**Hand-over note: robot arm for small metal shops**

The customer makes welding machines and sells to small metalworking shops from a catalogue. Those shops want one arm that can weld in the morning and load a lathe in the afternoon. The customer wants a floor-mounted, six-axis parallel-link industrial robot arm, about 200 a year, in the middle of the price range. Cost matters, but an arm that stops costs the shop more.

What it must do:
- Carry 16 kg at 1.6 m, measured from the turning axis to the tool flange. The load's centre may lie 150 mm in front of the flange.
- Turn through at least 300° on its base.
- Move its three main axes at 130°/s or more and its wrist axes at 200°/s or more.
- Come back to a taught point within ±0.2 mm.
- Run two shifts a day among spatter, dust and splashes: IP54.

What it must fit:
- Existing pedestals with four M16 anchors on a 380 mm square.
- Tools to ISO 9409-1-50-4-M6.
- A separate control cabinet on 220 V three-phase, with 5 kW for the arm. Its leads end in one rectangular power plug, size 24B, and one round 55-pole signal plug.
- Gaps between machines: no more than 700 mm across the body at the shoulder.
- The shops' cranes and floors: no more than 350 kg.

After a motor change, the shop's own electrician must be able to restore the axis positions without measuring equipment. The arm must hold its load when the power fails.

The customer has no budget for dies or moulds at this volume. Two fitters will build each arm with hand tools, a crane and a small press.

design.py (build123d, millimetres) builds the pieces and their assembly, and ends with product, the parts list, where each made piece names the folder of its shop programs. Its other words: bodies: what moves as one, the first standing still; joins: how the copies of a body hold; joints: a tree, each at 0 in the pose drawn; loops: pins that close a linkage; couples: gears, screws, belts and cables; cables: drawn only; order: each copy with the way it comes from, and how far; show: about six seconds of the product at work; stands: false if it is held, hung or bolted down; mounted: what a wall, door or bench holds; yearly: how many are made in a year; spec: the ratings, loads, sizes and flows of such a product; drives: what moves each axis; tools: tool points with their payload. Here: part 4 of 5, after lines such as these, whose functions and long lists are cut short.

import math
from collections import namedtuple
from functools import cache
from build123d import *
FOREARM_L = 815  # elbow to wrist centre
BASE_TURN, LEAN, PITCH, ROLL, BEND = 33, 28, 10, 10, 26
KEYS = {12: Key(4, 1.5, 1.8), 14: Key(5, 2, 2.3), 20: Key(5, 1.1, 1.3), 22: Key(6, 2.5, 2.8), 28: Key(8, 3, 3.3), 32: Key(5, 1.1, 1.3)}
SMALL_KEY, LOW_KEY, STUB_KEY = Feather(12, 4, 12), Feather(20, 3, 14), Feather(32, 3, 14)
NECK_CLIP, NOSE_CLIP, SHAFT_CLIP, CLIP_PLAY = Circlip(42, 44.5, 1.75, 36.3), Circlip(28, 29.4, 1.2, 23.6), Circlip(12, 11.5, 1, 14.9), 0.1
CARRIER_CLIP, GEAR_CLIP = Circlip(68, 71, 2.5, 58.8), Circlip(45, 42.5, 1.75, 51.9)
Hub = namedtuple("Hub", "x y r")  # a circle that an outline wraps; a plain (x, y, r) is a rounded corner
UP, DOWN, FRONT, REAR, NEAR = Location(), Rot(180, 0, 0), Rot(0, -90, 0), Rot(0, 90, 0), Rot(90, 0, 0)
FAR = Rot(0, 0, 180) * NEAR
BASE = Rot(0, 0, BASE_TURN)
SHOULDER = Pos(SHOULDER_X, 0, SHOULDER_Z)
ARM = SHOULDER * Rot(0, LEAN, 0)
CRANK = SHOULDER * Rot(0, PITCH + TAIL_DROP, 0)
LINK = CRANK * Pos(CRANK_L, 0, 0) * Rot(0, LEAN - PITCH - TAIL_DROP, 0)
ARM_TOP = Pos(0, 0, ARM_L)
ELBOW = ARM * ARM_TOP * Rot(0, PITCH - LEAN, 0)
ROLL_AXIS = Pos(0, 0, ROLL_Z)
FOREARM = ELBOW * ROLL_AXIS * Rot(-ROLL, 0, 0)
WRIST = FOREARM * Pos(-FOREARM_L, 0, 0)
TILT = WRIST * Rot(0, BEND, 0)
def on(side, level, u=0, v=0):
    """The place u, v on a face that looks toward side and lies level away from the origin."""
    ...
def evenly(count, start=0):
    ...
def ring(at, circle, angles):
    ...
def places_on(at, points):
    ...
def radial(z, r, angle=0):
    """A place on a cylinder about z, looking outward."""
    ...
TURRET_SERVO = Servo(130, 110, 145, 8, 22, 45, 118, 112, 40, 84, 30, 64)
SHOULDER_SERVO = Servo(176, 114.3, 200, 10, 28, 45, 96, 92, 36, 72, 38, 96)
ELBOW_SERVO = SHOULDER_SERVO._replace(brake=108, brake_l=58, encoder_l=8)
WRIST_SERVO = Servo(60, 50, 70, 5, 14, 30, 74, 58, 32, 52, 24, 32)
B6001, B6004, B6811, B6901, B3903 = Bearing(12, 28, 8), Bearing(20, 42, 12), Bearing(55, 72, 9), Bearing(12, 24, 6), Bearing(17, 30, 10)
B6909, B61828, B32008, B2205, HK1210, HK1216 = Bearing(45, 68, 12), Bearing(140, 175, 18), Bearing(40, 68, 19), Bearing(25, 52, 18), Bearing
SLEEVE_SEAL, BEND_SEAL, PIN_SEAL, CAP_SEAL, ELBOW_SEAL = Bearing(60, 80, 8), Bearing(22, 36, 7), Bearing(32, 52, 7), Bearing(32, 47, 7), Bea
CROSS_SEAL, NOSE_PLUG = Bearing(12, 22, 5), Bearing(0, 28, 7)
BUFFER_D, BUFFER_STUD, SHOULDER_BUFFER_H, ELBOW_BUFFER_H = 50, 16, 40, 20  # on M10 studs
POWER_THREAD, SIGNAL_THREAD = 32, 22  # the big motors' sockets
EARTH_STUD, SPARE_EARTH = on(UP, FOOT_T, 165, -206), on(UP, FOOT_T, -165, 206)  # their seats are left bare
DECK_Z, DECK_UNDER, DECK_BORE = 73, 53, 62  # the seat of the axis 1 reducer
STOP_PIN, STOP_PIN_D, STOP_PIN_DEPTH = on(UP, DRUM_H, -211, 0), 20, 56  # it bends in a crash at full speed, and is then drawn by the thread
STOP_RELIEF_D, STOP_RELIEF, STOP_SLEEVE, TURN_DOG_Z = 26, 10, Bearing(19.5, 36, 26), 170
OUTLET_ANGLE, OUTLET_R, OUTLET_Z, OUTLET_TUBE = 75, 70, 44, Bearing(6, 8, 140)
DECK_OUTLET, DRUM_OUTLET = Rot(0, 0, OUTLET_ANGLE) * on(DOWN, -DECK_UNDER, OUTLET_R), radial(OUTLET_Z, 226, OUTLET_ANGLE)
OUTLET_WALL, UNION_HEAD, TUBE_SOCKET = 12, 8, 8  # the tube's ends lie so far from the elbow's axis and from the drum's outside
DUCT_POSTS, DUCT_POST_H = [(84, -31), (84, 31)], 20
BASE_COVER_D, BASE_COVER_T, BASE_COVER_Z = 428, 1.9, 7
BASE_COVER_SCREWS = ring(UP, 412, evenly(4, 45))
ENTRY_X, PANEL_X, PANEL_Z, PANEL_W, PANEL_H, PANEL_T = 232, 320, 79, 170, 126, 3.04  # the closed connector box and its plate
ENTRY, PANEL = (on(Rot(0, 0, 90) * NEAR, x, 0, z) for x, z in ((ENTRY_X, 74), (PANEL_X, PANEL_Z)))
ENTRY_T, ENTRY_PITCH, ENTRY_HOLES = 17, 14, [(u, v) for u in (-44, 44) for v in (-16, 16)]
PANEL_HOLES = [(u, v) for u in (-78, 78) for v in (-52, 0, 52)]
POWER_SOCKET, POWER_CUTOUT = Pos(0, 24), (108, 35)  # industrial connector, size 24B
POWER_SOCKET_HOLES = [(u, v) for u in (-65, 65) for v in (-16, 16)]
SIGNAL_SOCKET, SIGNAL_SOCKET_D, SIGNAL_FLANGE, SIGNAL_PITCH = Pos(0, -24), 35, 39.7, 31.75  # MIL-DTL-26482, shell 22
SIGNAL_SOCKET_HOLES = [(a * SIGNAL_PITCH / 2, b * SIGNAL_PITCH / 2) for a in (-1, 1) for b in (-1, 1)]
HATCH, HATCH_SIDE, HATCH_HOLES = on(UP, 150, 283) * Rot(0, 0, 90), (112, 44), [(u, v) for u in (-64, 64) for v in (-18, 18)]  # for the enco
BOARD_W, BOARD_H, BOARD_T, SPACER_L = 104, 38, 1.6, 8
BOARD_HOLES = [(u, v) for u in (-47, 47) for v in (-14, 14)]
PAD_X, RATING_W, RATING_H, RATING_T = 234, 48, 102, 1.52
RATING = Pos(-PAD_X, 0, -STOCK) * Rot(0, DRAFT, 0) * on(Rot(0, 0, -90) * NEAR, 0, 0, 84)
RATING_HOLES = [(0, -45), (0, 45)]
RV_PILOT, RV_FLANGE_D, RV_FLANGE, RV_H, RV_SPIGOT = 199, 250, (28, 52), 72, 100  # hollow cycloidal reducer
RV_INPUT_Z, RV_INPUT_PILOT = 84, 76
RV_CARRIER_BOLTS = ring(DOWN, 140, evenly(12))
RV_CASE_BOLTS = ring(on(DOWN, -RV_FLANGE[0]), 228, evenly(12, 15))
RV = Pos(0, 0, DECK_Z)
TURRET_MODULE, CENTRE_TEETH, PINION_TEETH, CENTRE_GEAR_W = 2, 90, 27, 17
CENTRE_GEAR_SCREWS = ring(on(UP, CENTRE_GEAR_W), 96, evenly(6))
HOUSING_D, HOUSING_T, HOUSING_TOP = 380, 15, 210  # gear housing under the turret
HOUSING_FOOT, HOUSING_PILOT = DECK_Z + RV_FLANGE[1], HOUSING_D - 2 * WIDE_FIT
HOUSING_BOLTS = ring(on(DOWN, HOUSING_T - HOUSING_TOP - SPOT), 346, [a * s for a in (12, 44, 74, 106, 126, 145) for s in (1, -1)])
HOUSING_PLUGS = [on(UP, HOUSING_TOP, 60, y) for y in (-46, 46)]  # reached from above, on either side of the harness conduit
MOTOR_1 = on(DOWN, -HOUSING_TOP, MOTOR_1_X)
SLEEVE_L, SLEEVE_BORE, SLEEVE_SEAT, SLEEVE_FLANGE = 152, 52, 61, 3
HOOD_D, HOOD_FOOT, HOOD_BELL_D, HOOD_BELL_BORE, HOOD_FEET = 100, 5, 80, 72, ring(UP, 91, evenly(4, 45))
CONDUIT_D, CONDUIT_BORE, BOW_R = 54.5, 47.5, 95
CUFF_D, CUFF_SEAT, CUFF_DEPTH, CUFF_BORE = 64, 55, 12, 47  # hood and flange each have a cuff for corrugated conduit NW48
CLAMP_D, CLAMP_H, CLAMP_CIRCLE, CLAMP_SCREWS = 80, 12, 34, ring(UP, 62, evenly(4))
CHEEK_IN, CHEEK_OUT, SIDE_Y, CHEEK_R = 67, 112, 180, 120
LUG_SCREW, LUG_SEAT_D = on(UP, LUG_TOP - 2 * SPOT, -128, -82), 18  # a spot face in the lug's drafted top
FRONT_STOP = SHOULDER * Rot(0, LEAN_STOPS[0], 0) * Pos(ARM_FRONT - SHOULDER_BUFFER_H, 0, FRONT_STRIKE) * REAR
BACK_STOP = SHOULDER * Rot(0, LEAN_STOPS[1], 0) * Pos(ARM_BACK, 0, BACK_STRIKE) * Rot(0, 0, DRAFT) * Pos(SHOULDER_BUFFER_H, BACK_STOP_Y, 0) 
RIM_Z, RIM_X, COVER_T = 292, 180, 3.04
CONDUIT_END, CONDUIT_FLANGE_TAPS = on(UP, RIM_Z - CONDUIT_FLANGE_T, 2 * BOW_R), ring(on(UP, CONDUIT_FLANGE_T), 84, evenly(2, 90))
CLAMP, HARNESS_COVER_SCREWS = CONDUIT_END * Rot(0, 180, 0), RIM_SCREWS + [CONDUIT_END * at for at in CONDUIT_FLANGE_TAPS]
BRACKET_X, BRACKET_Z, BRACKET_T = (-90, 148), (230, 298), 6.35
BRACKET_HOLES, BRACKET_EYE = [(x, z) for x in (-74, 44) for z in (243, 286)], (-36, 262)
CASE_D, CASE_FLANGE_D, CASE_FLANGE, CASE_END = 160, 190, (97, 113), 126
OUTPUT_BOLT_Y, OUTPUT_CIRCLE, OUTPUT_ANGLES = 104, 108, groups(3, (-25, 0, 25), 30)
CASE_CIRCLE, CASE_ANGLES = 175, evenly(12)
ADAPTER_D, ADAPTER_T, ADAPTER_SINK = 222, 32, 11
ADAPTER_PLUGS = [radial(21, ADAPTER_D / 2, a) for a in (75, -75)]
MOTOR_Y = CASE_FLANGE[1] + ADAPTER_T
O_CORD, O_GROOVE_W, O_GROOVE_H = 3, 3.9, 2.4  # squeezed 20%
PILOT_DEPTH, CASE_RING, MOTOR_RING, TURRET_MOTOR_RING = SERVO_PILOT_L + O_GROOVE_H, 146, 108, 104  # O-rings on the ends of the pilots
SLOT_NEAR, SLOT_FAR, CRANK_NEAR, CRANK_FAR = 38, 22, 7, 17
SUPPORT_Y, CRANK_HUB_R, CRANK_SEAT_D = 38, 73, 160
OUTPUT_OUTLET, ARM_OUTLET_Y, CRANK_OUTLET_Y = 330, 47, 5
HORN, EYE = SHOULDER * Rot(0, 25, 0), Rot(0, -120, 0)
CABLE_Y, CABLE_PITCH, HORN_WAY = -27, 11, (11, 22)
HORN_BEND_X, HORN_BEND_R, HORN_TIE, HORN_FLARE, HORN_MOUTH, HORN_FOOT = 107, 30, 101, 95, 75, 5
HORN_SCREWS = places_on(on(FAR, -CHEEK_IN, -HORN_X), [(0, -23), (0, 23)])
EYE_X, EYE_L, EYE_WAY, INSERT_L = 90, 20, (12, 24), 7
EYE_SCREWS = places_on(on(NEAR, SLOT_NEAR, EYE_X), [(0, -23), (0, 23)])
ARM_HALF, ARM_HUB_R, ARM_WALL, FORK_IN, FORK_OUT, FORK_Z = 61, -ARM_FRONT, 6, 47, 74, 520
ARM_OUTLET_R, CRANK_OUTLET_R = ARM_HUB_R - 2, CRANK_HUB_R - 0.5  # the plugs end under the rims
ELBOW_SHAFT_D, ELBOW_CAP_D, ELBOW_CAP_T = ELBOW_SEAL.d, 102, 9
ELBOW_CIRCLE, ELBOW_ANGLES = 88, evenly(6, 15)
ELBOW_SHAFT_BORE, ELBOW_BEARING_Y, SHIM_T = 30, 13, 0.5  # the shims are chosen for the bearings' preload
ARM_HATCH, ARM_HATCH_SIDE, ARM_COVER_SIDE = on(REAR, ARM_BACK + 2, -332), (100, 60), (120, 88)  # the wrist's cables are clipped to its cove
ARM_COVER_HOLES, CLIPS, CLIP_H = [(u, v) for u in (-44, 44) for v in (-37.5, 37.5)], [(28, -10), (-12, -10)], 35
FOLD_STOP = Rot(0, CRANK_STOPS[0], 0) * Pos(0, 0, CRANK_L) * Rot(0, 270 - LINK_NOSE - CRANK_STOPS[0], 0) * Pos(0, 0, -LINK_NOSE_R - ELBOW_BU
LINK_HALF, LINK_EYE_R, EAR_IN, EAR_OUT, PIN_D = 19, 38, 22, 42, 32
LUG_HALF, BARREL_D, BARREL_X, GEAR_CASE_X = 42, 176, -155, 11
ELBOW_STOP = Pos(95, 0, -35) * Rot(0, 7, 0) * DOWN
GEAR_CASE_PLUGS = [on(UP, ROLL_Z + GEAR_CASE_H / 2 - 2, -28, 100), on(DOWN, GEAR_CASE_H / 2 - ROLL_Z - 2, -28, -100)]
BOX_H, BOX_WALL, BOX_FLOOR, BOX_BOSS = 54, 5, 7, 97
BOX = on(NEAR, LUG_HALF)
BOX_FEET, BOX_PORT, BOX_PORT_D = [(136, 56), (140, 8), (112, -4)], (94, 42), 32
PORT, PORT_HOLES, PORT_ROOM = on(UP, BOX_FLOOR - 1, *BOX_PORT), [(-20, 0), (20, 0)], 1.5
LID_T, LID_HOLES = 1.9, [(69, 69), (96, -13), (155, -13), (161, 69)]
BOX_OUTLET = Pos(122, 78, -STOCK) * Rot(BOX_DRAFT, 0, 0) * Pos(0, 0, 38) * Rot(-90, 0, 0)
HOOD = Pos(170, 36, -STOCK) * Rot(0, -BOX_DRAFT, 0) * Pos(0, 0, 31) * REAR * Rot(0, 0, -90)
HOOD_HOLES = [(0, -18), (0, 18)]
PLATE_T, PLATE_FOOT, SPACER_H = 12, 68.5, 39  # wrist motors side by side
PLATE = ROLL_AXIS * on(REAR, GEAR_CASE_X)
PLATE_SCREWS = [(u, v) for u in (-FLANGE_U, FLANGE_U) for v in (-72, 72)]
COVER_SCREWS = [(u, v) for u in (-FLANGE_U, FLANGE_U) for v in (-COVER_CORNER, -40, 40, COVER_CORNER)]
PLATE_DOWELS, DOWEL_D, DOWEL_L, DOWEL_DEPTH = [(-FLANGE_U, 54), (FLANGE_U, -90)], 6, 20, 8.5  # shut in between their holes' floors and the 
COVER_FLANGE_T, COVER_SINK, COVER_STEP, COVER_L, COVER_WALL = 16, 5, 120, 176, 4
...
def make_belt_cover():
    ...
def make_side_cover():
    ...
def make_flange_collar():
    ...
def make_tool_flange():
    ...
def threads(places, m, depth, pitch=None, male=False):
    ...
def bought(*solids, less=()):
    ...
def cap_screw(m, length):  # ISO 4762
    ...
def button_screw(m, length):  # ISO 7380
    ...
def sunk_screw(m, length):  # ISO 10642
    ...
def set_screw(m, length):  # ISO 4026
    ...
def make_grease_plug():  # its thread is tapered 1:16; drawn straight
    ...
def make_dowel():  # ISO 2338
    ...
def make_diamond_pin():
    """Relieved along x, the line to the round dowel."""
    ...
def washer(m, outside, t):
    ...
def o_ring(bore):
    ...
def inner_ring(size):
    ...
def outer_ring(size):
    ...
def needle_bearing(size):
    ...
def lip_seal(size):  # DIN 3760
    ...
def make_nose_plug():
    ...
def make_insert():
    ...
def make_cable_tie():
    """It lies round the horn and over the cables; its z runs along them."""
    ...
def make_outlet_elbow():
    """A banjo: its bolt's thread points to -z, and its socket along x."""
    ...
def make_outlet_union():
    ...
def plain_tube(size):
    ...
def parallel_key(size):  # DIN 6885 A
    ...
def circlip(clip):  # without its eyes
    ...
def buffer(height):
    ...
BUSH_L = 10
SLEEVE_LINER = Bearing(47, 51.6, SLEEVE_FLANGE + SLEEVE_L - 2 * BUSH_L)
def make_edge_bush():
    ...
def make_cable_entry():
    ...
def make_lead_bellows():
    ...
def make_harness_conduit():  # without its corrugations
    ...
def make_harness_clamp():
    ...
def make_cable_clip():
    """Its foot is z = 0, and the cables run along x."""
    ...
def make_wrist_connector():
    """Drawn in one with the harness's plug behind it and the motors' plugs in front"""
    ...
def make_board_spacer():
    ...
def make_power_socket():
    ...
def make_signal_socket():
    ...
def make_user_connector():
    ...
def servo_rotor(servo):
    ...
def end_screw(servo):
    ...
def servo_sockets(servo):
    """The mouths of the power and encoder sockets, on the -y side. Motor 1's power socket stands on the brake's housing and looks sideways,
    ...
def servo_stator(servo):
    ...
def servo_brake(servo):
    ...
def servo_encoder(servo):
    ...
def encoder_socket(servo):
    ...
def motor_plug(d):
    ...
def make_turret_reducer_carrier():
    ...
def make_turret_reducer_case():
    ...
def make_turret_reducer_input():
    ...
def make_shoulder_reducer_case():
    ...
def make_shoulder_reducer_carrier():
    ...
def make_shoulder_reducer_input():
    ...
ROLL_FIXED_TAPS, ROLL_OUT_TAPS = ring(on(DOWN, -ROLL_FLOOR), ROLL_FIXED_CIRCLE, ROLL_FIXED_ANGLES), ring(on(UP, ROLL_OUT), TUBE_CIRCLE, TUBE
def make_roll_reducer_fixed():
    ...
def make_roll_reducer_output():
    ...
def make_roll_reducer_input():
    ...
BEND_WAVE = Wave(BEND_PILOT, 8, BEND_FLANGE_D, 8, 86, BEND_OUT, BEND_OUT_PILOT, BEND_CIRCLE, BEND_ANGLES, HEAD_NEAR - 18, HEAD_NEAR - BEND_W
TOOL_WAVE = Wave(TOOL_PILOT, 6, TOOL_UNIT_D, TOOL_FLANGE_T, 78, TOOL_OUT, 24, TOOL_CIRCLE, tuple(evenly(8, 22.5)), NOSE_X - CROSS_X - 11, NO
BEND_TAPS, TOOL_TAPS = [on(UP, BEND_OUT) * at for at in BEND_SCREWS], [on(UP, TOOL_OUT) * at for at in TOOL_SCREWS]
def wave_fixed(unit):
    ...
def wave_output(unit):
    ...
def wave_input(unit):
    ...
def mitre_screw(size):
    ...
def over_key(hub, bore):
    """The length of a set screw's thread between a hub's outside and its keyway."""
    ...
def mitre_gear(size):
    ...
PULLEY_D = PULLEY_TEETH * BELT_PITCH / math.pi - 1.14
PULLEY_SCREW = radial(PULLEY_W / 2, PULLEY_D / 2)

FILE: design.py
@cache
def pulley(rim):
    """The slack belt goes over the pulley with rims first, and is then slid onto the one without."""
    with BuildPart() as wheel:
        add(rod(PULLEY_D, 0, PULLEY_W))
        cut(rod(3.2, 0, PULLEY_W), ring(UP, PULLEY_D - 1, evenly(PULLEY_TEETH, 180 / PULLEY_TEETH)))
        add([rod(15, -1, 0), *(rod(PULLEY_D + 4, z, z + rim) for z in (0, PULLEY_W - rim) if rim)])
        cut(rod(INNER_SHAFT_D, -1, PULLEY_W))
        cut(keyway(INNER_SHAFT_D, -1, PULLEY_W))
        drilled([PULLEY_SCREW], 4, (PULLEY_D - INNER_SHAFT_D) / 2 + 1, above=1)
    return wheel.part


@cache
def make_flange_belt():
    loop = [Hub(0, 0, PULLEY_D / 2), Hub(CROSS_X, 0, PULLEY_D / 2), Hub(*IDLER, -B3903.D / 2 - BELT_T)]
    return bought(prism(outline(loop, -BELT_T), 0, BELT_W), less=[prism(outline(loop, -0.02), 0, BELT_W)])


COUPLING_X, COUPLING_L, COUPLING_D = 17.5, 38, 30
COUPLING_SCREW = radial(INNER_SHAFT_END - KEY_BACK - COUPLING_X, COUPLING_D / 2)


@cache
def make_coupling():
    deep = INNER_SHAFT_END - COUPLING_X
    with BuildPart() as coupling:
        add(turned([(INNER_SHAFT_D, 0), (COUPLING_D, 0, 1), (COUPLING_D, COUPLING_L, 1), (WRIST_SERVO.shaft, COUPLING_L, 2), (WRIST_SERVO.shaft, deep + 0.5), (INNER_SHAFT_D, deep + 0.5)]))
        cut(keyway(INNER_SHAFT_D, 0, deep + 0.5))
        cut(keyway(WRIST_SERVO.shaft, deep + 0.5, COUPLING_L))
        drilled([COUPLING_SCREW], 4, 10, above=1)
    return coupling.part


# ================================================================ where the pieces sit
NEAR_DRIVE, FAR_DRIVE = SHOULDER * NEAR, SHOULDER * FAR
ARM_DRIVE, CRANK_DRIVE = ARM * NEAR, CRANK * FAR
INWARD = Pos(0, 0, MOTOR_Y) * Rot(0, 180, 0)
MOTORS = {1: MOTOR_1 * Rot(0, 0, 90), 2: NEAR_DRIVE * INWARD, 3: FAR_DRIVE * INWARD,
          **{axis: ELBOW * PLATE * seat * Pos(0, 0, SPACER_H * (axis == 6)) * DOWN * Rot(0, 0, 90) for axis, seat in zip((4, 6, 5), MOTOR_SEATS)}}
BIG_SERVOS = {1: TURRET_SERVO, 2: SHOULDER_SERVO, 3: ELBOW_SERVO}
PLUGS = [MOTORS[axis] * at for axis, servo in BIG_SERVOS.items() for at in (servo_sockets(servo)[0], encoder_socket(servo))]
ROTOR_1, ROTOR_4, ROTOR_5 = (MOTORS[axis] * Rot(0, 0, angle) for axis, angle in ((1, 90), (4, 0), (5, 180 / BEND_TEETH - ROLL)))
PANEL_AT, ENTRY_AT, HATCH_AT, BASE_COVER_AT = (BASE * at for at in (PANEL, ENTRY, HATCH, on(DOWN, -BASE_COVER_Z)))
BOARD_AT, SLEEVE_AT, ARM_COVER_AT = HATCH_AT * on(DOWN, SPACER_L), RV * Pos(0, 0, -5), ARM * ARM_HATCH
EYES = [LINK, LINK * ARM_TOP]
ELBOW_SIDES = [ARM * ARM_TOP * side for side in (NEAR, FAR)]
ROLL_UNIT, ROLL_GEAR_AT = ELBOW * ROLL_AXIS * on(FRONT, -BARREL_X), ELBOW * ROLL_AXIS * on(REAR, ROLL_GEAR_X)
COVER_AT, BOX_AT = ELBOW * PLATE * Pos(0, 0, PLATE_T), ELBOW * BOX
SHAFTS = WRIST * REAR * Rot(0, 0, -90)  # both nested shafts, with their keys toward the head's opening
BEND_SHAFT_AT, FLANGE_SHAFT_AT, BEND_GEAR_AT = (SHAFTS * Pos(0, 0, z) for z in (BEND_SHAFT_START, INNER_SHAFT_START, FOREARM_L + BEND_GEAR_X))
BEND_TAIL_AT, COUPLING = BEND_SHAFT_AT * Pos(0, 0, TAIL_START), SHAFTS * Pos(0, 0, FOREARM_L + COUPLING_X)
EYE_AT, UNION_AT, TIE_AT = ARM * EYE, BASE * DRUM_OUTLET, HORN * Pos(HORN_TIE, CABLE_Y, 0) * Rot(0, 0, 90) * NEAR
ROTOR_6 = SHAFTS * Pos(0, 0, FOREARM_L + GEAR_CASE_X + PLATE_T + SPACER_H) * DOWN
FLANGE_PINION, BEND_WHEEL = WRIST * FRONT * Rot(0, 0, -90), WRIST * NEAR * Rot(0, 0, 180 / BEND_WHEEL_MITRE.teeth)
CARTRIDGES, IDLER_AT = [WRIST * FAR, TILT * CROSS * FAR], TILT * on(FAR, BELT_ROOM_Y, *IDLER)
CROSS_WHEELS = [at * Rot(0, 0, 180 / FLANGE_MITRE.teeth) for at in CARTRIDGES]
CROSS_SHAFTS = [at * Pos(0, 0, CROSS_SHAFT_START) for at in CROSS_WHEELS]
CROSS_PULLEYS = [at * Pos(0, 0, BELT_ROOM_Y + 1) for at in CROSS_WHEELS]
TOOL_WHEEL, TOOL_UNIT, SIDE_AT = TILT * CROSS * FRONT, TILT * on(FRONT, NOSE_X), TILT * on(NEAR, DISC_Y)
TOOL_AT, NOSE_AT = TOOL_UNIT * Pos(0, 0, TOOL_OUT), WRIST * on(FRONT, HEAD_FLAT)
SHOULDER_BUFFERS, ELBOW_BUFFERS, BLANKED = [FRONT_STOP, BACK_STOP], [ELBOW * ELBOW_STOP, ARM * FOLD_STOP], [BASE * SPARE_EARTH, LUG_SCREW, FOREARM * TUBE_TAP]
PLUG_SEATS = [*HOUSING_PLUGS, *[side * Pos(0, 0, CASE_FLANGE[1]) * at for side in (NEAR_DRIVE, FAR_DRIVE) for at in ADAPTER_PLUGS], *[ELBOW * at for at in GEAR_CASE_PLUGS], SIDE_AT * Pos(0, 0, SIDE_COVER_T + SIDE_BOSS + 1),
              *[WRIST * at for at in HEAD_PLUGS], *[TILT * at for at in SNOUT_PLUGS],
              UNION_AT * Pos(0, 0, UNION_HEAD), ARM * outlet_plug(NEAR, ARM_OUTLET_Y, ARM_OUTLET_R), CRANK * outlet_plug(FAR, CRANK_OUTLET_Y, CRANK_OUTLET_R)]
BELT_LIFT = (PULLEY_W - BELT_W) / 2

def tip_on(at, hole, r, length=5):
    """A set screw in that hole, with its tip at radius r."""
    return at * hole * Pos(0, 0, r + length - math.hypot(hole.position.X, hole.position.Y))


# Every hub of axes 5 and 6 is driven by a key; its set screw bears on the key and only keeps the hub from sliding.
SHAFT_KEYS = [FLANGE_SHAFT_AT * key for key in FLANGE_SHAFT_KEYS] + [at * key for at in CROSS_SHAFTS for key in CROSS_SHAFT_KEYS]
SMALL_TOP, LOW_TOP = (size.d / 2 + KEYS[size.d].shaft for size in (SMALL_KEY, LOW_KEY))
SET_SCREWS = [tip_on(SHAFTS, mitre_screw(BEND_PINION_MITRE), LOW_TOP), tip_on(BEND_GEAR_AT, BEND_GEAR_SCREW, LOW_TOP),
              tip_on(FLANGE_PINION, mitre_screw(FLANGE_MITRE), SMALL_TOP), tip_on(COUPLING, COUPLING_SCREW, SMALL_TOP),
              tip_on(BEND_WHEEL, mitre_screw(BEND_WHEEL_MITRE), SMALL_TOP), tip_on(TOOL_WHEEL, mitre_screw(FLANGE_MITRE), SMALL_TOP),
              *[tip_on(at, mitre_screw(FLANGE_MITRE), SMALL_TOP) for at in CROSS_WHEELS], *[tip_on(at, PULLEY_SCREW, SMALL_TOP) for at in CROSS_PULLEYS]]


def fitted(frame, places, part, lift=0):
    return [frame * at * Pos(0, 0, lift) * part for at in places]


if __name__ == "__main__":
    assembly = Compound(children=[
        BASE * make_base(),  # Base-1
        PANEL_AT * make_connector_plate(),  # Connector plate-1
        *fitted(PANEL_AT, places_on(UP, PANEL_HOLES), cap_screw(5, 12), PANEL_T),  # Connector plate screw
        PANEL_AT * POWER_SOCKET * Pos(0, 0, PANEL_T) * make_power_socket(),  # Power socket-1
        *fitted(PANEL_AT, places_on(POWER_SOCKET, POWER_SOCKET_HOLES), cap_screw(4, 8), PANEL_T + 4),  # Power socket screw
        PANEL_AT * SIGNAL_SOCKET * Pos(0, 0, PANEL_T) * make_signal_socket(),  # Signal socket-1
        *fitted(PANEL_AT, places_on(SIGNAL_SOCKET, SIGNAL_SOCKET_HOLES), cap_screw(3, 6), PANEL_T + 2),  # Signal socket screw
        ENTRY_AT * make_cable_entry(),  # Cable entry-1
        *fitted(ENTRY_AT, places_on(UP, ENTRY_HOLES), cap_screw(5, 25), ENTRY_T),  # Cable entry screw
        HATCH_AT * make_battery_lid(),  # Battery lid-1
        *fitted(HATCH_AT, places_on(UP, HATCH_HOLES), button_screw(4, 10), PANEL_T),  # Battery lid screw
        *fitted(BOARD_AT, places_on(UP, BOARD_HOLES), make_board_spacer(), -SPACER_L),  # Board spacer
        BOARD_AT * make_battery_board(),  # Battery board-1
        *fitted(BOARD_AT, places_on(UP, BOARD_HOLES), button_screw(3, 6), BOARD_T),  # Board screw
        BASE * RATING * make_rating_plate(),  # Rating plate-1
        *fitted(BASE * RATING, places_on(UP, RATING_HOLES), button_screw(3, 6), RATING_T),  # Rating plate screw
        BASE * EARTH_STUD * washer(8, 24, 2),  # Earth washer-1
        BASE * EARTH_STUD * Pos(0, 0, 2) * cap_screw(8, 16),  # Earth screw-1
        *fitted(UP, BLANKED, button_screw(8, 10)),  # Blanking screw
        BASE_COVER_AT * make_base_cover(),  # Base cover-1
        *fitted(BASE_COVER_AT, BASE_COVER_SCREWS, button_screw(5, 10), BASE_COVER_T),  # Base cover screw
        BASE * STOP_PIN * Pos(0, 0, -STOP_PIN_DEPTH) * make_stop_pin(),  # Stop pin-1
        BASE * STOP_PIN * plain_tube(STOP_SLEEVE),  # Stop sleeve-1
        BASE * make_harness_duct(),  # Harness duct-1
        *fitted(BASE, places_on(on(DOWN, -DECK_UNDER), DUCT_POSTS), cap_screw(5, 30), DUCT_POST_H),  # Duct screw, thread lock
        BASE * DECK_OUTLET * make_outlet_elbow(),  # Outlet elbow-1
        UNION_AT * on(DOWN, TUBE_SOCKET) * plain_tube(OUTLET_TUBE),  # Outlet tube-1
        UNION_AT * make_outlet_union(),  # Outlet union-1
        *fitted(UP, SHOULDER_BUFFERS, buffer(SHOULDER_BUFFER_H)),  # Stop buffer
        *fitted(UP, ELBOW_BUFFERS, buffer(ELBOW_BUFFER_H)),  # Elbow buffer
        *fitted(UP, PLUG_SEATS, make_grease_plug()),  # Grease plug
        # axis 1
        BASE * RV * make_turret_reducer_carrier(),  # Turret reducer carrier-1
        RV * make_turret_reducer_case(),  # Turret reducer case-1
        RV * make_turret_reducer_input(),  # Turret reducer input-1
        *fitted(BASE * Pos(0, 0, DECK_UNDER), RV_CARRIER_BOLTS, cap_screw(12, 40)),  # Carrier bolt
        *fitted(RV, RV_CASE_BOLTS, cap_screw(10, 40)),  # Case bolt
        SLEEVE_AT * make_cable_sleeve(),  # Cable sleeve-1
        *fitted(SLEEVE_AT, (on(DOWN, SLEEVE_FLANGE), on(UP, SLEEVE_L)), make_edge_bush()),  # Edge bush
        SLEEVE_AT * Pos(0, 0, BUSH_L - SLEEVE_FLANGE) * plain_tube(SLEEVE_LINER),  # Sleeve liner-1
        RV * Pos(0, 0, RV_INPUT_Z) * make_centre_gear(),  # Centre gear-1
        *fitted(RV * Pos(0, 0, RV_INPUT_Z), CENTRE_GEAR_SCREWS, cap_screw(6, 20), -7),  # Centre gear screw
        Pos(0, 0, HOUSING_FOOT + O_GROOVE_H / 2) * o_ring(RV_PILOT),  # Gear housing O-ring-1
        UP * make_gear_housing(),  # Gear housing-1
        Pos(0, 0, HOUSING_TOP - SLEEVE_SEAL.B) * lip_seal(SLEEVE_SEAL),  # Sleeve seal-1
        *fitted(UP, HOUSING_BOLTS, cap_screw(10, 30)),  # Turret bolt
        MOTOR_1 * Pos(0, 0, PILOT_DEPTH - O_GROOVE_H / 2) * o_ring(TURRET_MOTOR_RING),  # Turret motor O-ring-1
        MOTORS[1] * servo_stator(TURRET_SERVO),  # Turret motor stator-1
        MOTORS[1] * servo_brake(TURRET_SERVO),  # Turret motor brake-1
        MOTORS[1] * servo_encoder(TURRET_SERVO),  # Turret motor encoder-1
        ROTOR_1 * servo_rotor(TURRET_SERVO),  # Turret motor rotor-1
        *fitted(MOTORS[1], motor_holes(on(DOWN, 12), TURRET_SERVO), cap_screw(8, 25)),  # Turret motor screw
        ROTOR_1 * Pos(0, 0, 4) * make_turret_pinion(),  # Turret pinion-1
        ROTOR_1 * Pos(0, 0, TURRET_SERVO.shaft_l + 0.5) * washer(8, 30, 2),  # Turret pinion washer-1
        ROTOR_1 * Pos(0, 0, TURRET_SERVO.shaft_l + 2.5) * cap_screw(8, 16),  # Turret pinion screw, thread lock-1
        Pos(0, 0, HOUSING_TOP) * make_harness_hood(),  # Harness hood-1
        *fitted(UP, HOOD_FEET, cap_screw(4, 12), HOUSING_TOP + HOOD_FOOT),  # Hood screw, thread lock
        UP * make_harness_conduit(),  # Harness conduit-1
        CONDUIT_END * make_conduit_flange(),  # Conduit flange-1
        CLAMP * make_harness_clamp(),  # Harness clamp-1
        *fitted(CLAMP, CLAMP_SCREWS, cap_screw(4, 20), CLAMP_H),  # Harness clamp screw, thread lock
        UP * make_turret(),  # Turret-1
        HORN * make_cable_horn(),  # Cable horn-1
        *fitted(HORN, HORN_SCREWS, button_screw(5, 12), HORN_FOOT),  # Horn screw, thread lock
        TIE_AT * make_cable_tie(),  # Cable tie-1
        Pos(0, 0, RIM_Z) * make_harness_cover(),  # Harness cover-1
        *fitted(UP, HARNESS_COVER_SCREWS, button_screw(5, 10), COVER_T),  # Harness cover screw
        on(NEAR, SIDE_Y) * make_turret_bracket(),  # Turret bracket-1
        *fitted(on(NEAR, SIDE_Y), places_on(UP, BRACKET_HOLES), button_screw(6, 12), BRACKET_T),  # Bracket screw
        # axes 2 and 3
        *[side * make_shoulder_reducer_case() for side in (NEAR_DRIVE, FAR_DRIVE)],  # Shoulder reducer case
        *[side * make_shoulder_reducer_carrier() for side in (ARM_DRIVE, CRANK_DRIVE)],  # Shoulder reducer carrier
        *[side * make_shoulder_reducer_input() for side in (NEAR_DRIVE, FAR_DRIVE)],  # Shoulder reducer input
        *fitted(ARM_DRIVE, ring(UP, OUTPUT_CIRCLE, OUTPUT_ANGLES), cap_screw(12, 65), OUTPUT_BOLT_Y),  # Arm bolt
        *fitted(CRANK_DRIVE, ring(UP, OUTPUT_CIRCLE, OUTPUT_ANGLES), cap_screw(12, 110), OUTPUT_BOLT_Y),  # Crank bolt
        *fitted(UP, (NEAR_DRIVE, FAR_DRIVE), o_ring(CASE_RING), CASE_END + O_GROOVE_H / 2),  # Reducer O-ring
        *fitted(UP, (NEAR_DRIVE, FAR_DRIVE), make_motor_adapter(), CASE_FLANGE[1]),  # Motor adapter
        *fitted(UP, [at for side in (NEAR_DRIVE, FAR_DRIVE) for at in ring(side, CASE_CIRCLE, CASE_ANGLES)], cap_screw(8, 55), MOTOR_Y - ADAPTER_SINK),  # Adapter bolt
        *fitted(UP, (NEAR_DRIVE, FAR_DRIVE), o_ring(MOTOR_RING), MOTOR_Y - PILOT_DEPTH + O_GROOVE_H / 2),  # Motor O-ring
        MOTORS[2] * servo_stator(SHOULDER_SERVO),  # Shoulder motor stator-1
        MOTORS[2] * servo_brake(SHOULDER_SERVO),  # Shoulder motor brake-1
        MOTORS[2] * servo_encoder(SHOULDER_SERVO),  # Shoulder motor encoder-1
        MOTORS[2] * servo_rotor(SHOULDER_SERVO),  # Shoulder motor rotor-1
        MOTORS[3] * servo_stator(ELBOW_SERVO),  # Elbow motor stator-1
        MOTORS[3] * servo_brake(ELBOW_SERVO),  # Elbow motor brake-1
        MOTORS[3] * servo_encoder(ELBOW_SERVO),  # Elbow motor encoder-1
        MOTORS[3] * servo_rotor(ELBOW_SERVO),  # Elbow motor rotor-1
        *fitted(UP, [at for side in (NEAR_DRIVE, FAR_DRIVE) for at in motor_holes(side, SHOULDER_SERVO)], cap_screw(10, 30), MOTOR_Y + 16),  # Shoulder motor screw
        *fitted(UP, PLUGS[::2], motor_plug(POWER_THREAD)),  # Motor plug
        *fitted(UP, PLUGS[1::2], motor_plug(SIGNAL_THREAD)),  # Encoder plug
        ARM * make_lower_arm(),  # Lower arm-1
        EYE_AT * make_cable_eye(),  # Cable eye-1
        *fitted(EYE_AT, EYE_SCREWS, make_insert()),  # Eye insert
        *fitted(EYE_AT, EYE_SCREWS, button_screw(5, 30), ARM_HALF - SLOT_NEAR),  # Eye screw, thread lock
        ARM_COVER_AT * make_arm_cover(),  # Arm cover-1
        *fitted(ARM_COVER_AT, places_on(UP, ARM_COVER_HOLES), button_screw(5, 12), COVER_T),  # Arm cover screw, thread lock
        *[at * DOWN * make_cable_clip() for at in places_on(ARM_COVER_AT, CLIPS)],  # Cable clip
        *fitted(ARM_COVER_AT, places_on(UP, CLIPS), button_screw(5, 12), COVER_T),  # Clip screw, thread lock
        ARM * on(FAR, SUPPORT_Y) * outer_ring(B61828),  # Support bearing outer-1
        ARM * on(FAR, SUPPORT_Y) * inner_ring(B61828),  # Support bearing inner-1
        CRANK * make_crank(),  # Crank-1
        CRANK * on(FAR, CRANK_FAR) * make_crank_hub(),  # Crank hub-1
        LINK * make_link(),  # Link-1
        EYES[0] * on(NEAR, -B2205.B / 2) * outer_ring(B2205),  # Crank bearing outer-1
        EYES[0] * on(NEAR, -B2205.B / 2) * inner_ring(B2205),  # Crank bearing inner-1
        EYES[1] * on(NEAR, -B2205.B / 2) * outer_ring(B2205),  # Link bearing outer-1
        EYES[1] * on(NEAR, -B2205.B / 2) * inner_ring(B2205),  # Link bearing inner-1
        *[eye * on(NEAR, LINK_HALF - PIN_SEAL.B) * lip_seal(PIN_SEAL) for eye in EYES],  # Pin seal
        *[eye * on(FAR, LINK_HALF - CAP_SEAL.B) * lip_seal(CAP_SEAL) for eye in EYES],  # Cap seal
        *[eye * NEAR * make_link_pin() for eye in EYES],  # Link pin
        *[eye * FAR * make_link_cap() for eye in EYES],  # Link cap
        *[eye * on(FAR, CAP_SEAT) * cap_screw(10, 35) for eye in EYES],  # Link screw, thread lock
        *fitted(UP, ELBOW_SIDES, make_elbow_shaft()),  # Elbow shaft
        *fitted(UP, [at for side in ELBOW_SIDES for at in ring(side, ELBOW_CIRCLE, ELBOW_ANGLES)], cap_screw(6, 16), FORK_OUT + ELBOW_CAP_T - 5),  # Elbow shaft screw, thread lock
        *fitted(UP, ELBOW_SIDES, outer_ring(B32008), ELBOW_BEARING_Y),  # Elbow bearing outer
        *fitted(UP, ELBOW_SIDES, inner_ring(B32008), ELBOW_BEARING_Y),  # Elbow bearing inner
        *fitted(UP, ELBOW_SIDES, washer(B32008.d, 50, SHIM_T), ELBOW_SHOULDER - SHIM_T),  # Elbow shim
        *fitted(UP, ELBOW_SIDES, lip_seal(ELBOW_SEAL), LUG_HALF - ELBOW_SEAL.B),  # Elbow seal
        # elbow housing and wrist drives
        ELBOW * make_elbow_housing(),  # Elbow housing-1
        BOX_AT * make_junction_box(),  # Junction box-1
        *fitted(BOX_AT, places_on(UP, BOX_FEET), cap_screw(6, 16), BOX_FLOOR - 1),  # Junction box screw
        BOX_AT * PORT * make_wrist_connector(),  # Wrist connector-1
        *fitted(BOX_AT * PORT, places_on(UP, PORT_HOLES), cap_screw(4, 8), 3),  # Wrist connector screw, thread lock
        BOX_AT * Pos(0, 0, BOX_H) * make_junction_lid(),  # Junction lid-1
        *fitted(BOX_AT, places_on(UP, LID_HOLES), button_screw(4, 10), BOX_H + LID_T),  # Lid screw
        BOX_AT * HOOD * make_user_connector(),  # User connector-1
        *fitted(BOX_AT * HOOD, places_on(UP, HOOD_HOLES), cap_screw(4, 8), 3),  # User connector screw, thread lock
        ELBOW * Pos((BOX * BOX_OUTLET).position) * make_lead_bellows(),  # Lead bellows-1
        ELBOW * PLATE * make_motor_plate(),  # Motor plate-1
        ELBOW * PLATE * Pos(*PLATE_DOWELS[0], -DOWEL_DEPTH) * make_dowel(),  # Motor plate dowel-1
        ELBOW * PLATE * Plane((*PLATE_DOWELS[1], -DOWEL_DEPTH), x_dir=Vector(PLATE_DOWELS[0]) - Vector(PLATE_DOWELS[1]), z_dir=(0, 0, 1)).location * make_diamond_pin(),  # Diamond pin-1
        *fitted(ELBOW * PLATE, places_on(UP, PLATE_SCREWS), cap_screw(5, 16), PLATE_T - 6),  # Motor plate screw
        COVER_AT * make_motor_spacer(),  # Motor spacer-1
        *[MOTORS[axis] * servo_stator(WRIST_SERVO) for axis in (4, 5, 6)],  # Wrist motor stator
        *[MOTORS[axis] * servo_brake(WRIST_SERVO) for axis in (4, 5, 6)],  # Wrist motor brake
        *[MOTORS[axis] * servo_encoder(WRIST_SERVO) for axis in (4, 5, 6)],  # Wrist motor encoder
        *[at * servo_rotor(WRIST_SERVO) for at in (ROTOR_4, ROTOR_5, ROTOR_6)],  # Wrist motor rotor
        *fitted(UP, [at for axis in (4, 5) for at in motor_holes(MOTORS[axis] * DOWN, WRIST_SERVO)], cap_screw(5, 16), 5),  # Wrist motor screw
        *fitted(UP, motor_holes(MOTORS[6] * DOWN, WRIST_SERVO), cap_screw(5, 55), 5),  # Spacer screw
        COVER_AT * make_motor_cover(),  # Motor cover-1
        *fitted(COVER_AT, places_on(UP, COVER_SCREWS), cap_screw(5, 35), COVER_FLANGE_T - COVER_SINK),  # Motor cover screw
        # axis 4
        ROLL_UNIT * make_roll_housing(),  # Roll housing-1
        *fitted(ROLL_UNIT, ring(UP, ROLL_HOUSING_CIRCLE, ROLL_HOUSING_ANGLES), cap_screw(6, 35), ROLL_HOUSING_L - ROLL_HOUSING_SINK),  # Roll housing screw
        ROLL_UNIT * make_roll_reducer_fixed(),  # Roll reducer circular spline-1
        FOREARM * on(FRONT, -BARREL_X) * make_roll_reducer_output(),  # Roll reducer flexspline-1
        ROLL_UNIT * make_roll_reducer_input(),  # Roll reducer wave generator-1
        *fitted(ROLL_UNIT, ROLL_FIXED_TAPS, cap_screw(6, 30), ROLL_SPIGOT_L + ROLL_FLOOR + CARRIER_T),  # Roll reducer screw
        ROLL_GEAR_AT * make_gear_carrier(),  # Gear carrier-1
        ROLL_GEAR_AT * Pos(0, 0, GEAR_BEARING_Z) * outer_ring(B6909),  # Roll gear bearing outer-1
        ROLL_GEAR_AT * Pos(0, 0, GEAR_BEARING_Z) * inner_ring(B6909),  # Roll gear bearing inner-1
        ROLL_GEAR_AT * CARRIER_CLIP_AT * circlip(CARRIER_CLIP),  # Carrier circlip-1
        ROLL_GEAR_AT * make_roll_gear(),  # Roll gear-1
        ROLL_GEAR_AT * GEAR_CLIP_AT * circlip(GEAR_CLIP),  # Roll gear circlip-1
        ROTOR_4 * Pos(0, 0, 4) * make_roll_pinion(),  # Roll pinion-1
        *fitted(UP, (ROTOR_4, ROTOR_5), washer(5, 20, 1.5), WRIST_SERVO.shaft_l + 0.5),  # Wrist pinion washer
        *fitted(UP, (ROTOR_4, ROTOR_5), cap_screw(5, 12), WRIST_SERVO.shaft_l + 2),  # Wrist pinion screw, thread lock
        FOREARM * make_forearm_tube(),  # Forearm tube-1
        *fitted(FOREARM, ring(on(FRONT, -TUBE_FLANGE[0]), TUBE_CIRCLE, TUBE_ANGLES), cap_screw(6, 60)),  # Forearm bolt
        # axes 5 and 6
        WRIST * make_wrist_body(),  # Wrist body-1
        *fitted(FOREARM, NECK_SCREWS, cap_screw(6, 25), NECK_FLANGE_T),  # Neck screw, thread lock
        FOREARM * NECK_PIN * Pos(0, 0, -DOWEL_DEPTH) * make_diamond_pin(),  # Diamond pin-2
        BEND_SHAFT_AT * make_bend_shaft(),  # Bend shaft-1
        BEND_SHAFT_AT * Pos(0, 0, BEND_TUBE_L - SPLICE_L) * make_bend_shaft_sleeve(),  # Bend shaft sleeve-1
        BEND_TAIL_AT * make_bend_shaft_tail(),  # Bend shaft tail-1
        *fitted(UP, (BEND_SHAFT_AT * BEND_SHAFT_KEY, BEND_TAIL_AT * BEND_TAIL_KEY), parallel_key(LOW_KEY)),  # Bend shaft key
        *[at * outer_ring(B6004) for at in (SHAFTS * Pos(0, 0, BEND_PINION_MITRE.seat), ROLL_GEAR_AT)],  # Bend shaft bearing outer
        *[at * inner_ring(B6004) for at in (SHAFTS * Pos(0, 0, BEND_PINION_MITRE.seat), ROLL_GEAR_AT)],  # Bend shaft bearing inner
        WRIST * NECK_CLIP_AT * circlip(NECK_CLIP),  # Neck circlip-1
        SHAFTS * Pos(0, 0, BEND_PINION_MITRE.seat + B6004.B + 2) * lip_seal(BEND_SEAL),  # Neck seal-1
        ROLL_GEAR_AT * on(DOWN, -ROLL_SEAL_Z) * lip_seal(BEND_SEAL),  # Roll gear seal-1
        BEND_SHAFT_AT * Pos(0, 0, 0.5) * needle_bearing(HK1210),  # Needle bearing-1
        BEND_SHAFT_AT * Pos(0, 0, (BEND_SHAFT_L - HK1216.B) / 2) * needle_bearing(HK1216),  # Steady bearing-1

        SHAFTS * mitre_gear(BEND_PINION_MITRE),  # Bend mitre pinion-1
        BEND_WHEEL * mitre_gear(BEND_WHEEL_MITRE),  # Bend mitre wheel-1
        BEND_GEAR_AT * make_bend_gear(),  # Bend gear-1
        ROTOR_5 * Pos(0, 0, 4) * make_bend_pinion(),  # Bend pinion-1
        FLANGE_SHAFT_AT * make_flange_shaft(),  # Flange shaft-1
        FLANGE_SHAFT_AT * SHAFT_CLIP_AT * circlip(SHAFT_CLIP),  # Flange shaft circlip-1
        *fitted(UP, SHAFT_KEYS, parallel_key(SMALL_KEY)),  # Shaft key
        COUPLING * make_coupling(),  # Coupling-1
        *fitted(UP, (FLANGE_PINION, *CROSS_WHEELS, TOOL_WHEEL), mitre_gear(FLANGE_MITRE)),  # Flange mitre gear
        *fitted(UP, SET_SCREWS, set_screw(4, 5)),  # Set screw, thread lock
        NOSE_AT * make_nose_cap(),  # Nose cap-1
        WRIST * on(FRONT, FLANGE_MITRE.seat) * outer_ring(B6001),  # Nose bearing outer-1
        WRIST * on(FRONT, FLANGE_MITRE.seat) * inner_ring(B6001),  # Nose bearing inner-1
        NOSE_AT * NOSE_CLIP_AT * circlip(NOSE_CLIP),  # Nose circlip-1
        NOSE_AT * Pos(0, 0, NOSE_CAP_T - NOSE_PLUG.B) * make_nose_plug(),  # Nose plug-1
        *fitted(WRIST, NOSE_SCREWS, sunk_screw(4, 16), NOSE_CAP_T - 0.1),  # Nose cap screw
        CARTRIDGES[0] * make_bearing_cartridge(),  # Bearing cartridge-1
        CARTRIDGES[1] * make_snout_cartridge(),  # Snout cartridge-1
        *[at * Pos(0, 0, y) * outer_ring(B6901) for at in CARTRIDGES for y in CROSS_BEARINGS],  # Cross bearing outer
        *[at * Pos(0, 0, y) * inner_ring(B6901) for at in CARTRIDGES for y in CROSS_BEARINGS],  # Cross bearing inner
        *fitted(UP, CARTRIDGES, lip_seal(CROSS_SEAL), CROSS_SEAL_Y),  # Cross seal
        *fitted(CARTRIDGES[0], CARTRIDGE_SCREWS, cap_screw(4, 16), -HEAD_SINK),  # Cartridge screw
        *fitted(CARTRIDGES[1], CARTRIDGE_SCREWS, cap_screw(4, 12), -SNOUT_SINK),  # Snout cartridge screw
        *fitted(UP, CROSS_SHAFTS, make_cross_shaft()),  # Cross shaft
        CROSS_PULLEYS[0] * pulley(1.5),  # Flanged pulley-1
        CROSS_PULLEYS[1] * pulley(0),  # Plain pulley-1
        TILT * on(FAR, BELT_ROOM_Y + 1 + BELT_LIFT) * make_flange_belt(),  # Flange belt-1
        IDLER_AT * make_idler_eccentric(),  # Idler eccentric-1
        IDLER_AT * Pos(0, 0, ECCENTRIC_FOOT) * outer_ring(B3903),  # Idler bearing outer-1
        IDLER_AT * Pos(0, 0, ECCENTRIC_FOOT) * inner_ring(B3903),  # Idler bearing inner-1
        IDLER_AT * ECCENTRIC_SCREW * Pos(0, 0, -ECCENTRIC_SINK) * cap_screw(5, 20),  # Idler screw, thread lock-1
        TILT * make_tilting_housing(),  # Tilting housing-1
        TILT * on(FAR, LAND_Y) * outer_ring(B6811),  # Prong bearing outer-1
        TILT * on(FAR, LAND_Y) * inner_ring(B6811),  # Prong bearing inner-1
        TILT * on(NEAR, -PRONG_OUT - BELT_COVER_T) * make_belt_cover(),  # Belt cover-1
        *fitted(TILT * on(FAR, PRONG_OUT), places_on(UP, [(-x, z) for x, z in BELT_COVER_HOLES]), button_screw(4, 10), BELT_COVER_T),  # Belt cover screw
        WRIST * on(NEAR, HEAD_NEAR) * wave_fixed(BEND_WAVE),  # Bend reducer circular spline-1
        TILT * on(NEAR, HEAD_NEAR) * wave_output(BEND_WAVE),  # Bend reducer flexspline-1
        BEND_WHEEL * Pos(0, 0, HEAD_NEAR) * wave_input(BEND_WAVE),  # Bend reducer wave generator-1
        *fitted(WRIST, ring(on(NEAR, HEAD_NEAR), BEND_CIRCLE, BEND_WAVE.angles), cap_screw(4, 16), BEND_WAVE.flange_t),  # Bend reducer screw
        SIDE_AT * make_side_cover(),  # Side cover-1
        *fitted(SIDE_AT, ring(UP, SIDE_CIRCLE, evenly(12, 20)), cap_screw(5, 12), 4),  # Side cover screw
        *fitted(SIDE_AT, BEND_SCREWS, cap_screw(5, 12), SIDE_COVER_T - 5.5),  # Bend output screw
        TOOL_UNIT * wave_fixed(TOOL_WAVE),  # Flange reducer circular spline-1
        TOOL_UNIT * wave_output(TOOL_WAVE),  # Flange reducer flexspline-1
        TOOL_UNIT * wave_input(TOOL_WAVE),  # Flange reducer wave generator-1
        TOOL_UNIT * make_flange_collar(),  # Flange collar-1
        *fitted(TOOL_UNIT, ring(UP, TOOL_CIRCLE, TOOL_WAVE.angles), cap_screw(4, 35), FLANGE_COLLAR_L),  # Collar screw
        TOOL_AT * make_tool_flange(),  # Tool flange-1
        *fitted(TOOL_AT, TOOL_SCREWS, cap_screw(5, 16), TOOL_T - 6),  # Tool flange screw
    ])


# ================================================================ the product
ORANGE, STEEL, BLACK, ALUMINIUM = "#e2772f paint", "steel", "blackened steel", "aluminium"
MADE = {
    ("cast iron", ORANGE): ["Base"],
    ("ductile iron", ORANGE): ["Turret", "Lower arm", "Crank", "Link"],
    ("aluminium A356", ORANGE): ["Gear housing", "Elbow housing", "Junction box", "Motor cover", "Forearm tube", "Wrist body", "Tilting housing"],
    ("aluminium 6061-T6", ORANGE): ["Motor adapter", "Roll housing", "Motor plate", "Nose cap", "Side cover", "Flange collar"],
    ("aluminium 6061-T6", ALUMINIUM): ["Motor spacer", "Gear carrier", "Harness hood", "Conduit flange"],
    ("PA12", "black plastic"): ["Harness duct", "Cable horn", "Cable eye"],
    ("aluminium 5052-H32", ORANGE): ["Belt cover", "Junction lid", "Rating plate", "Arm cover"],
    ("aluminium 5052-H32", ALUMINIUM): ["Base cover"],
    ("mild steel S235", ORANGE): ["Connector plate", "Battery lid", "Turret bracket", "Harness cover"],
    ("steel C45", STEEL): ["Stop pin", "Cable sleeve", "Crank hub", "Bend shaft", "Bend shaft tail", "Bend shaft sleeve", "Bearing cartridge", "Snout cartridge", "Idler eccentric"],
    ("hardened shaft steel", STEEL): ["Flange shaft", "Cross shaft"],
    ("alloy steel 42CrMo4", ORANGE): ["Link pin", "Link cap", "Elbow shaft"],
    ("alloy steel 42CrMo4", "nickel"): ["Tool flange"],
    ("case-hardening steel 16MnCr5", STEEL): ["Centre gear", "Turret pinion", "Roll gear", "Roll pinion", "Bend gear", "Bend pinion"],
    ("FR4", "green plastic"): ["Battery board"],
}
# Cap screws are of class 12.9. Threads that run through into a greased room get sealant, and faces that close one, or cover electrics, a liquid gasket; neither is drawn
SCREWS = {
    "ISO4762 M3x6": ["Signal socket screw"], "ISO4762 M4x8": ["Power socket screw", "User connector screw, thread lock", "Wrist connector screw, thread lock"], "ISO4762 M4x12": ["Snout cartridge screw", "Hood screw, thread lock"],
    "ISO4762 M4x16": ["Cartridge screw", "Bend reducer screw"], "ISO4762 M4x20": ["Harness clamp screw, thread lock"], "ISO4762 M4x35": ["Collar screw"],
    "ISO4762 M5x12": ["Connector plate screw", "Wrist pinion screw, thread lock", "Side cover screw", "Bend output screw"], "ISO4762 M5x16": ["Motor plate screw", "Wrist motor screw", "Tool flange screw"],
    "ISO4762 M5x20": ["Idler screw, thread lock"], "ISO4762 M5x25": ["Cable entry screw"], "ISO4762 M5x30": ["Duct screw, thread lock"], "ISO4762 M5x35": ["Motor cover screw"], "ISO4762 M5x55": ["Spacer screw"], "ISO4762 M6x16": ["Elbow shaft screw, thread lock", "Junction box screw"], "ISO4762 M6x20": ["Centre gear screw"], "ISO4762 M6x25": ["Neck screw, thread lock"],
    "ISO4762 M6x30": ["Roll reducer screw"], "ISO4762 M6x35": ["Roll housing screw"], "ISO4762 M6x60": ["Forearm bolt"], "ISO4762 M8x16": ["Earth screw", "Turret pinion screw, thread lock"], "ISO4762 M8x25": ["Turret motor screw"],
    "ISO4762 M8x55": ["Adapter bolt"], "ISO4762 M10x30": ["Shoulder motor screw", "Turret bolt"], "ISO4762 M10x35": ["Link screw, thread lock"], "ISO4762 M10x40": ["Case bolt"],
    "ISO4762 M12x40": ["Carrier bolt"], "ISO4762 M12x65": ["Arm bolt"], "ISO4762 M12x110": ["Crank bolt"], "ISO7380 M3x6": ["Board screw", "Rating plate screw"],
    "ISO7380 M4x10": ["Lid screw", "Belt cover screw", "Battery lid screw"], "ISO7380 M5x10": ["Harness cover screw", "Base cover screw"], "ISO7380 M5x12": ["Clip screw, thread lock", "Arm cover screw, thread lock", "Horn screw, thread lock"],
    "ISO7380 M5x30": ["Eye screw, thread lock"], "ISO7380 M6x12": ["Bracket screw"], "ISO7380 M8x10": ["Blanking screw"], "ISO10642 M4x16": ["Nose cap screw"],
    "ISO4026 M4x5": ["Set screw, thread lock"], "ISO2338 6x20": ["Motor plate dowel"],
}
PAINTED_OVER = ["Neck screw, thread lock", "Bracket screw", "Elbow shaft screw, thread lock", "Adapter bolt", "Bend output screw", "Side cover screw", "Rating plate screw", "Motor cover screw", "Blanking screw", "Lid screw",
                "Belt cover screw", "Harness cover screw", "Roll housing screw", "Clip screw, thread lock", "Arm cover screw, thread lock"]


def part(name, grams=None, material="steel", finish=STEEL, taps=None):
    return {"bought": name, "material": material, "finish": finish, **({"grams": grams} if grams else {}), **({"threads": taps} if taps else {})}


def servo_parts(name, servo, rating, brake, grams, finish):
    sold_as = f"AC servo motor {rating} 3000 rpm 200 V, {servo.frame} frame, with {'angled power socket, ' * (servo is TURRET_SERVO)}shaft seal, thermal protector, 24 V brake {brake} N m and 17-bit multi-turn absolute encoder"
    power, signal = (threads([at], d, 10, 1, True) if servo.frame > 100 else None for at, d in ((servo_sockets(servo)[0], POWER_THREAD), (encoder_socket(servo), SIGNAL_THREAD)))
    stator, rotor, brake, encoder = grams
    return {f"{name} stator": part(sold_as, stator, finish=finish, taps=None if servo is TURRET_SERVO else power), f"{name} rotor": part(sold_as, rotor, taps=threads([on(UP, servo.shaft_l)], end_screw(servo), 18)),
            f"{name} brake": part(sold_as, brake, finish=finish, taps={TURRET_SERVO: power, ELBOW_SERVO: signal}.get(servo)),
            f"{name} encoder": part(sold_as, encoder, "aluminium", finish, None if servo is ELBOW_SERVO else signal)}


def bearing_parts(name, sold_as):
    return {f"{name} {side}": part(sold_as) if not sold_as.startswith("BEARING") else {"bought": sold_as} for side in ("inner", "outer")}


def seal_part(size, compound="NBR"):
    return part(f"lip seal DIN 3760 {size.d}x{size.D}x{size.B} {compound}", material=f"rubber {compound}", finish="black rubber")


# Motors and reducers have the faces of the usual catalogue series, to be checked against the supplier's drawings; teeth, windings and their own seals are left out
TURRET_RV = "hollow cycloidal reducer size 100C, 36.75:1, 980 N m rated, with angular-contact main bearings"
SHOULDER_RV = "cycloidal reducer size 80N, 121:1, 784 N m rated, with angular-contact main bearings"
ROLL_HD, BEND_HD, TOOL_HD = (f"{kind}strain wave reducer size {size}, 80:1, with crossed roller bearing" for kind, size in (("hollow ", 32), ("short hat-type ", 25), ("", 20)))
BOUGHT = {
    **servo_parts("Turret motor", TURRET_SERVO, "2 kW 6.4 N m", 8, (5200, 2000, 1100, 300), "black paint"),
    **servo_parts("Shoulder motor", SHOULDER_SERVO, "2 kW 6.4 N m", 8, (7000, 3400, 1100, 300), ORANGE),
    **servo_parts("Elbow motor", ELBOW_SERVO, "1.5 kW 4.8 N m", 6, (6400, 3200, 1400, 200), ORANGE),
    **servo_parts("Wrist motor", WRIST_SERVO, "400 W 1.27 N m", 1.3, (800, 350, 400, 100), "black paint"),
    "Turret reducer carrier": part(TURRET_RV, 10500, taps=threads(RV_CARRIER_BOLTS, 12, 24)), "Turret reducer case": part(TURRET_RV, 6700),
    "Turret reducer input": part(TURRET_RV, 1300, taps=threads([on(UP, RV_INPUT_Z - CENTRE_GEAR_W) * at for at in CENTRE_GEAR_SCREWS], 6, 13)),
    "Shoulder reducer case": part(SHOULDER_RV, 3300), "Shoulder reducer carrier": part(SHOULDER_RV, 5600), "Shoulder reducer input": part(SHOULDER_RV, 450),
    "Roll reducer circular spline": part(ROLL_HD, 1900, taps=threads(ROLL_FIXED_TAPS, 6, 16)), "Roll reducer flexspline": part(ROLL_HD, 1700, taps=threads(ROLL_OUT_TAPS, 6, 15)),
    "Roll reducer wave generator": part(ROLL_HD, 900),
    "Bend reducer circular spline": part(BEND_HD, 750), "Bend reducer flexspline": part(BEND_HD, 550, taps=threads(BEND_TAPS, 5, 12)), "Bend reducer wave generator": part(BEND_HD, 200),
    "Flange reducer circular spline": part(TOOL_HD, 500), "Flange reducer flexspline": part(TOOL_HD, 400, taps=threads(TOOL_TAPS, 5, 12)), "Flange reducer wave generator": part(TOOL_HD, 130),
    **bearing_parts("Support bearing", "ball bearing 61828-2RS C3 140x175x18"), **bearing_parts("Link bearing", "spherical roller bearing 22205 25x52x18"),
    **bearing_parts("Crank bearing", "cylindrical roller bearing NUP 2205 25x52x18"),  # it keeps the link square, and the spherical one takes up what is out of line
    **bearing_parts("Elbow bearing", "tapered roller bearing 32008 40x68x19"), **bearing_parts("Prong bearing", "ball bearing 6811-2RS 55x72x9"),
    **bearing_parts("Bend shaft bearing", "BEARING 6004"), **bearing_parts("Nose bearing", "BEARING 6001"), **bearing_parts("Cross bearing", "ball bearing 6901-2RS 12x24x6"),
    **bearing_parts("Idler bearing", "double-row ball bearing 3903-2RS 17x30x10"), **bearing_parts("Roll gear bearing", "ball bearing 6909-2RS 45x68x12"),
    "Diamond pin": part("hardened diamond locating pin 6 x 20"), "Needle bearing": part("drawn cup needle bearing HK1210 12x16x10"),
    # It lifts the flange shaft's first whirling speed to 5200 rpm or more, 1.75 times the 2960 rpm that it runs at
    "Steady bearing": part("drawn cup needle bearing HK1216-2RS 12x18x16, sealed and greased for life"),
    "Sleeve seal": seal_part(SLEEVE_SEAL), "Neck seal": seal_part(BEND_SEAL, "FKM"), "Pin seal": seal_part(PIN_SEAL), "Cap seal": seal_part(CAP_SEAL), "Elbow seal": seal_part(ELBOW_SEAL),
    "Roll gear seal": seal_part(BEND_SEAL, "FKM"), "Cross seal": seal_part(CROSS_SEAL), "Elbow shim": part("shim washer DIN 988 40 x 50 x 0.5"),
    **{name: {"bought": f"ORING {bore}x{O_CORD}", "material": "rubber NBR"} for name, bore in (("Gear housing O-ring", RV_PILOT), ("Reducer O-ring", CASE_RING), ("Motor O-ring", MOTOR_RING), ("Turret motor O-ring", TURRET_MOTOR_RING))},
    **{name: part(f"hardened mitre gear module {BEVEL_MODULE}, {size.teeth} teeth, bore {size.bore} with keyway", taps=threads([mitre_screw(size)], 4, over_key(size.hub, size.bore)))
       for name, size in (("Bend mitre pinion", BEND_PINION_MITRE), ("Bend mitre wheel", BEND_WHEEL_MITRE), ("Flange mitre gear", FLANGE_MITRE))},
    **{f"{kind} pulley": part(f"{kind.lower()} timing pulley HTD 5M, {PULLEY_TEETH} teeth, bore {INNER_SHAFT_D} with keyway", taps=threads([PULLEY_SCREW], 4, over_key(PULLEY_D, INNER_SHAFT_D)))
       for kind in ("Flanged", "Plain")},
    "Flange belt": part("toothed belt HTD 275-5M, 9 wide", 10, "rubber CR", "black rubber"),
    "Coupling": part("rigid sleeve coupling 30 x 38, bores 12 and 14 with keyways", taps=threads([COUPLING_SCREW], 4, over_key(COUPLING_D, INNER_SHAFT_D))),
    **{name: part(f"parallel key DIN 6885 A {KEYS[size.d].w} x {size.h} x {size.length}") for name, size in (("Shaft key", SMALL_KEY), ("Bend shaft key", LOW_KEY))},
    **{name: {**part(f"circlip DIN {472 if clip.groove > clip.d else 471} {clip.d} x {clip.t}", material="spring steel", finish=BLACK), "flexible": True}
       for name, clip in (("Neck circlip", NECK_CLIP), ("Nose circlip", NOSE_CLIP), ("Flange shaft circlip", SHAFT_CLIP), ("Carrier circlip", CARRIER_CLIP), ("Roll gear circlip", GEAR_CLIP))},
    "Nose plug": part(f"sealing cap {NOSE_PLUG.D} x {NOSE_PLUG.B} NBR", material="rubber NBR", finish="black rubber"),
    "Outlet elbow": part("push-in banjo elbow M10 for tube 8", material="brass", finish="nickel", taps=threads([UP], 10, 8, male=True)),
    "Outlet union": part("push-in union M16 for tube 8, with M10 port", material="brass", finish="nickel", taps=threads([UP], 16, OUTLET_WALL, male=True) + threads([on(UP, UNION_HEAD)], 10, 11)),
    "Outlet tube": part(f"polyamide tube {OUTLET_TUBE.D} x {OUTLET_TUBE.d}, {OUTLET_TUBE.B} long", material="PA12", finish="white plastic"),
    "Sleeve liner": part(f"polyethylene tube {SLEEVE_LINER.D} x {SLEEVE_LINER.d}, {SLEEVE_LINER.B} long", material="HDPE", finish="white plastic"),
    "Cable tie": {**part(f"cable tie {TIE_W} wide", material="PA6", finish="black plastic"), "flexible": True}, "Eye insert": {"bought": f"INSERT M5x{INSERT_L}"},
    **{name: part(f"polyurethane buffer {BUFFER_D} x {height}, 90 Shore A, bonded to a steel plate with M10 stud", grams, "TPU", finish, threads([UP], 10, BUFFER_STUD, male=True))
       for name, height, grams, finish in (("Stop buffer", SHOULDER_BUFFER_H, 130, "#e2772f plastic"), ("Elbow buffer", ELBOW_BUFFER_H, 85, "#b9b2a4 plastic"))},
    "Stop sleeve": part("polyurethane tube 19.5 x 36 x 26, 90 Shore A", material="TPU", finish="black rubber"),
    "Edge bush": part("edge protection bush for a 52 hole", material="PA6", finish="black plastic"),
    "Cable entry": part("split cable entry frame IP66 with eight strain-relief grommets", 90, "PA6", "black plastic"),
    "Grease plug": part("hexagon socket taper plug M10 x 1.5", finish=ORANGE, taps=threads([UP], 10, 8, male=True)),
    "Lead bellows": part("bellows grommet for two 25 holes, EPDM", 10, "rubber EPDM", "black rubber"),
    "Harness conduit": part(f"corrugated polyamide conduit NW48, {CONDUIT_D} x {CONDUIT_BORE}, {round(math.pi * BOW_R) + 2 * CUFF_DEPTH} long", 65, "PA12", "black plastic"),
    # Clamp and clips are split and close on the cables with their linings; each is drawn in one
    "Harness clamp": part("split round cable entry plate IP66 with eight strain-relief grommets", 60, "PA6", "black plastic"),
    "Cable clip": part("rubber-lined twin cable clip 10 + 8 on a stand-off M5", 15, "aluminium", ALUMINIUM, threads([DOWN], 5, 12)),
    "Wrist connector": part("modular bulkhead connector with keyed, latching plugs: 3 x 6 poles 13 A, and 3 x 10 and 12 smaller poles 3 A", 80, "PA6", "black plastic"),
    "Board spacer": part("hexagon spacer M3 x 8, male and female", material="brass", finish="brass", taps=threads([UP], 3, 3, male=True) + threads([on(UP, SPACER_L)], 3, 6)),
    "Power socket": part("keyed modular socket 24B IP65 with earth contact, 12 poles 40 A, 20 poles 16 A and 12 poles 10 A", 330, "aluminium", "zinc"),
    "Signal socket": part("keyed circular socket 22-55 IP67, 55 poles, 7.5 A", 60, "aluminium", "zinc"),
    "User connector": part("keyed user connector with angled hood, 12 poles", 70, "zinc", "zinc"),
    "Motor plug": part("keyed circular power plug, 4 poles 46 A and 2 poles 13 A", 80, "aluminium", ORANGE, threads([UP], POWER_THREAD, 9, 1)),
    "Encoder plug": part("keyed circular signal plug, 10 poles, 5 A", 45, "aluminium", ORANGE, threads([UP], SIGNAL_THREAD, 9, 1)),
    "Earth washer": part("large washer ISO 7093 M8", finish=BLACK), "Turret pinion washer": part("mudguard washer 8.4 x 30 x 2"), "Wrist pinion washer": part("mudguard washer 5.4 x 20 x 1.5"),
}
PIECES = {**{name: {"folder": name.lower().replace(" ", "_"), "material": material, "finish": finish} for (material, finish), names in MADE.items() for name in names},
          **{name: {"bought": size, "finish": ORANGE if name in PAINTED_OVER else BLACK} for size, names in SCREWS.items() for name in names}, **BOUGHT}


def some(name, *numbers):
    return [f"{name}-{k}" for k in numbers]


def many(name, count, first=1):
    return some(name, *range(first, first + count))


def one(*names):
    return [f"{name}-1" for name in names]
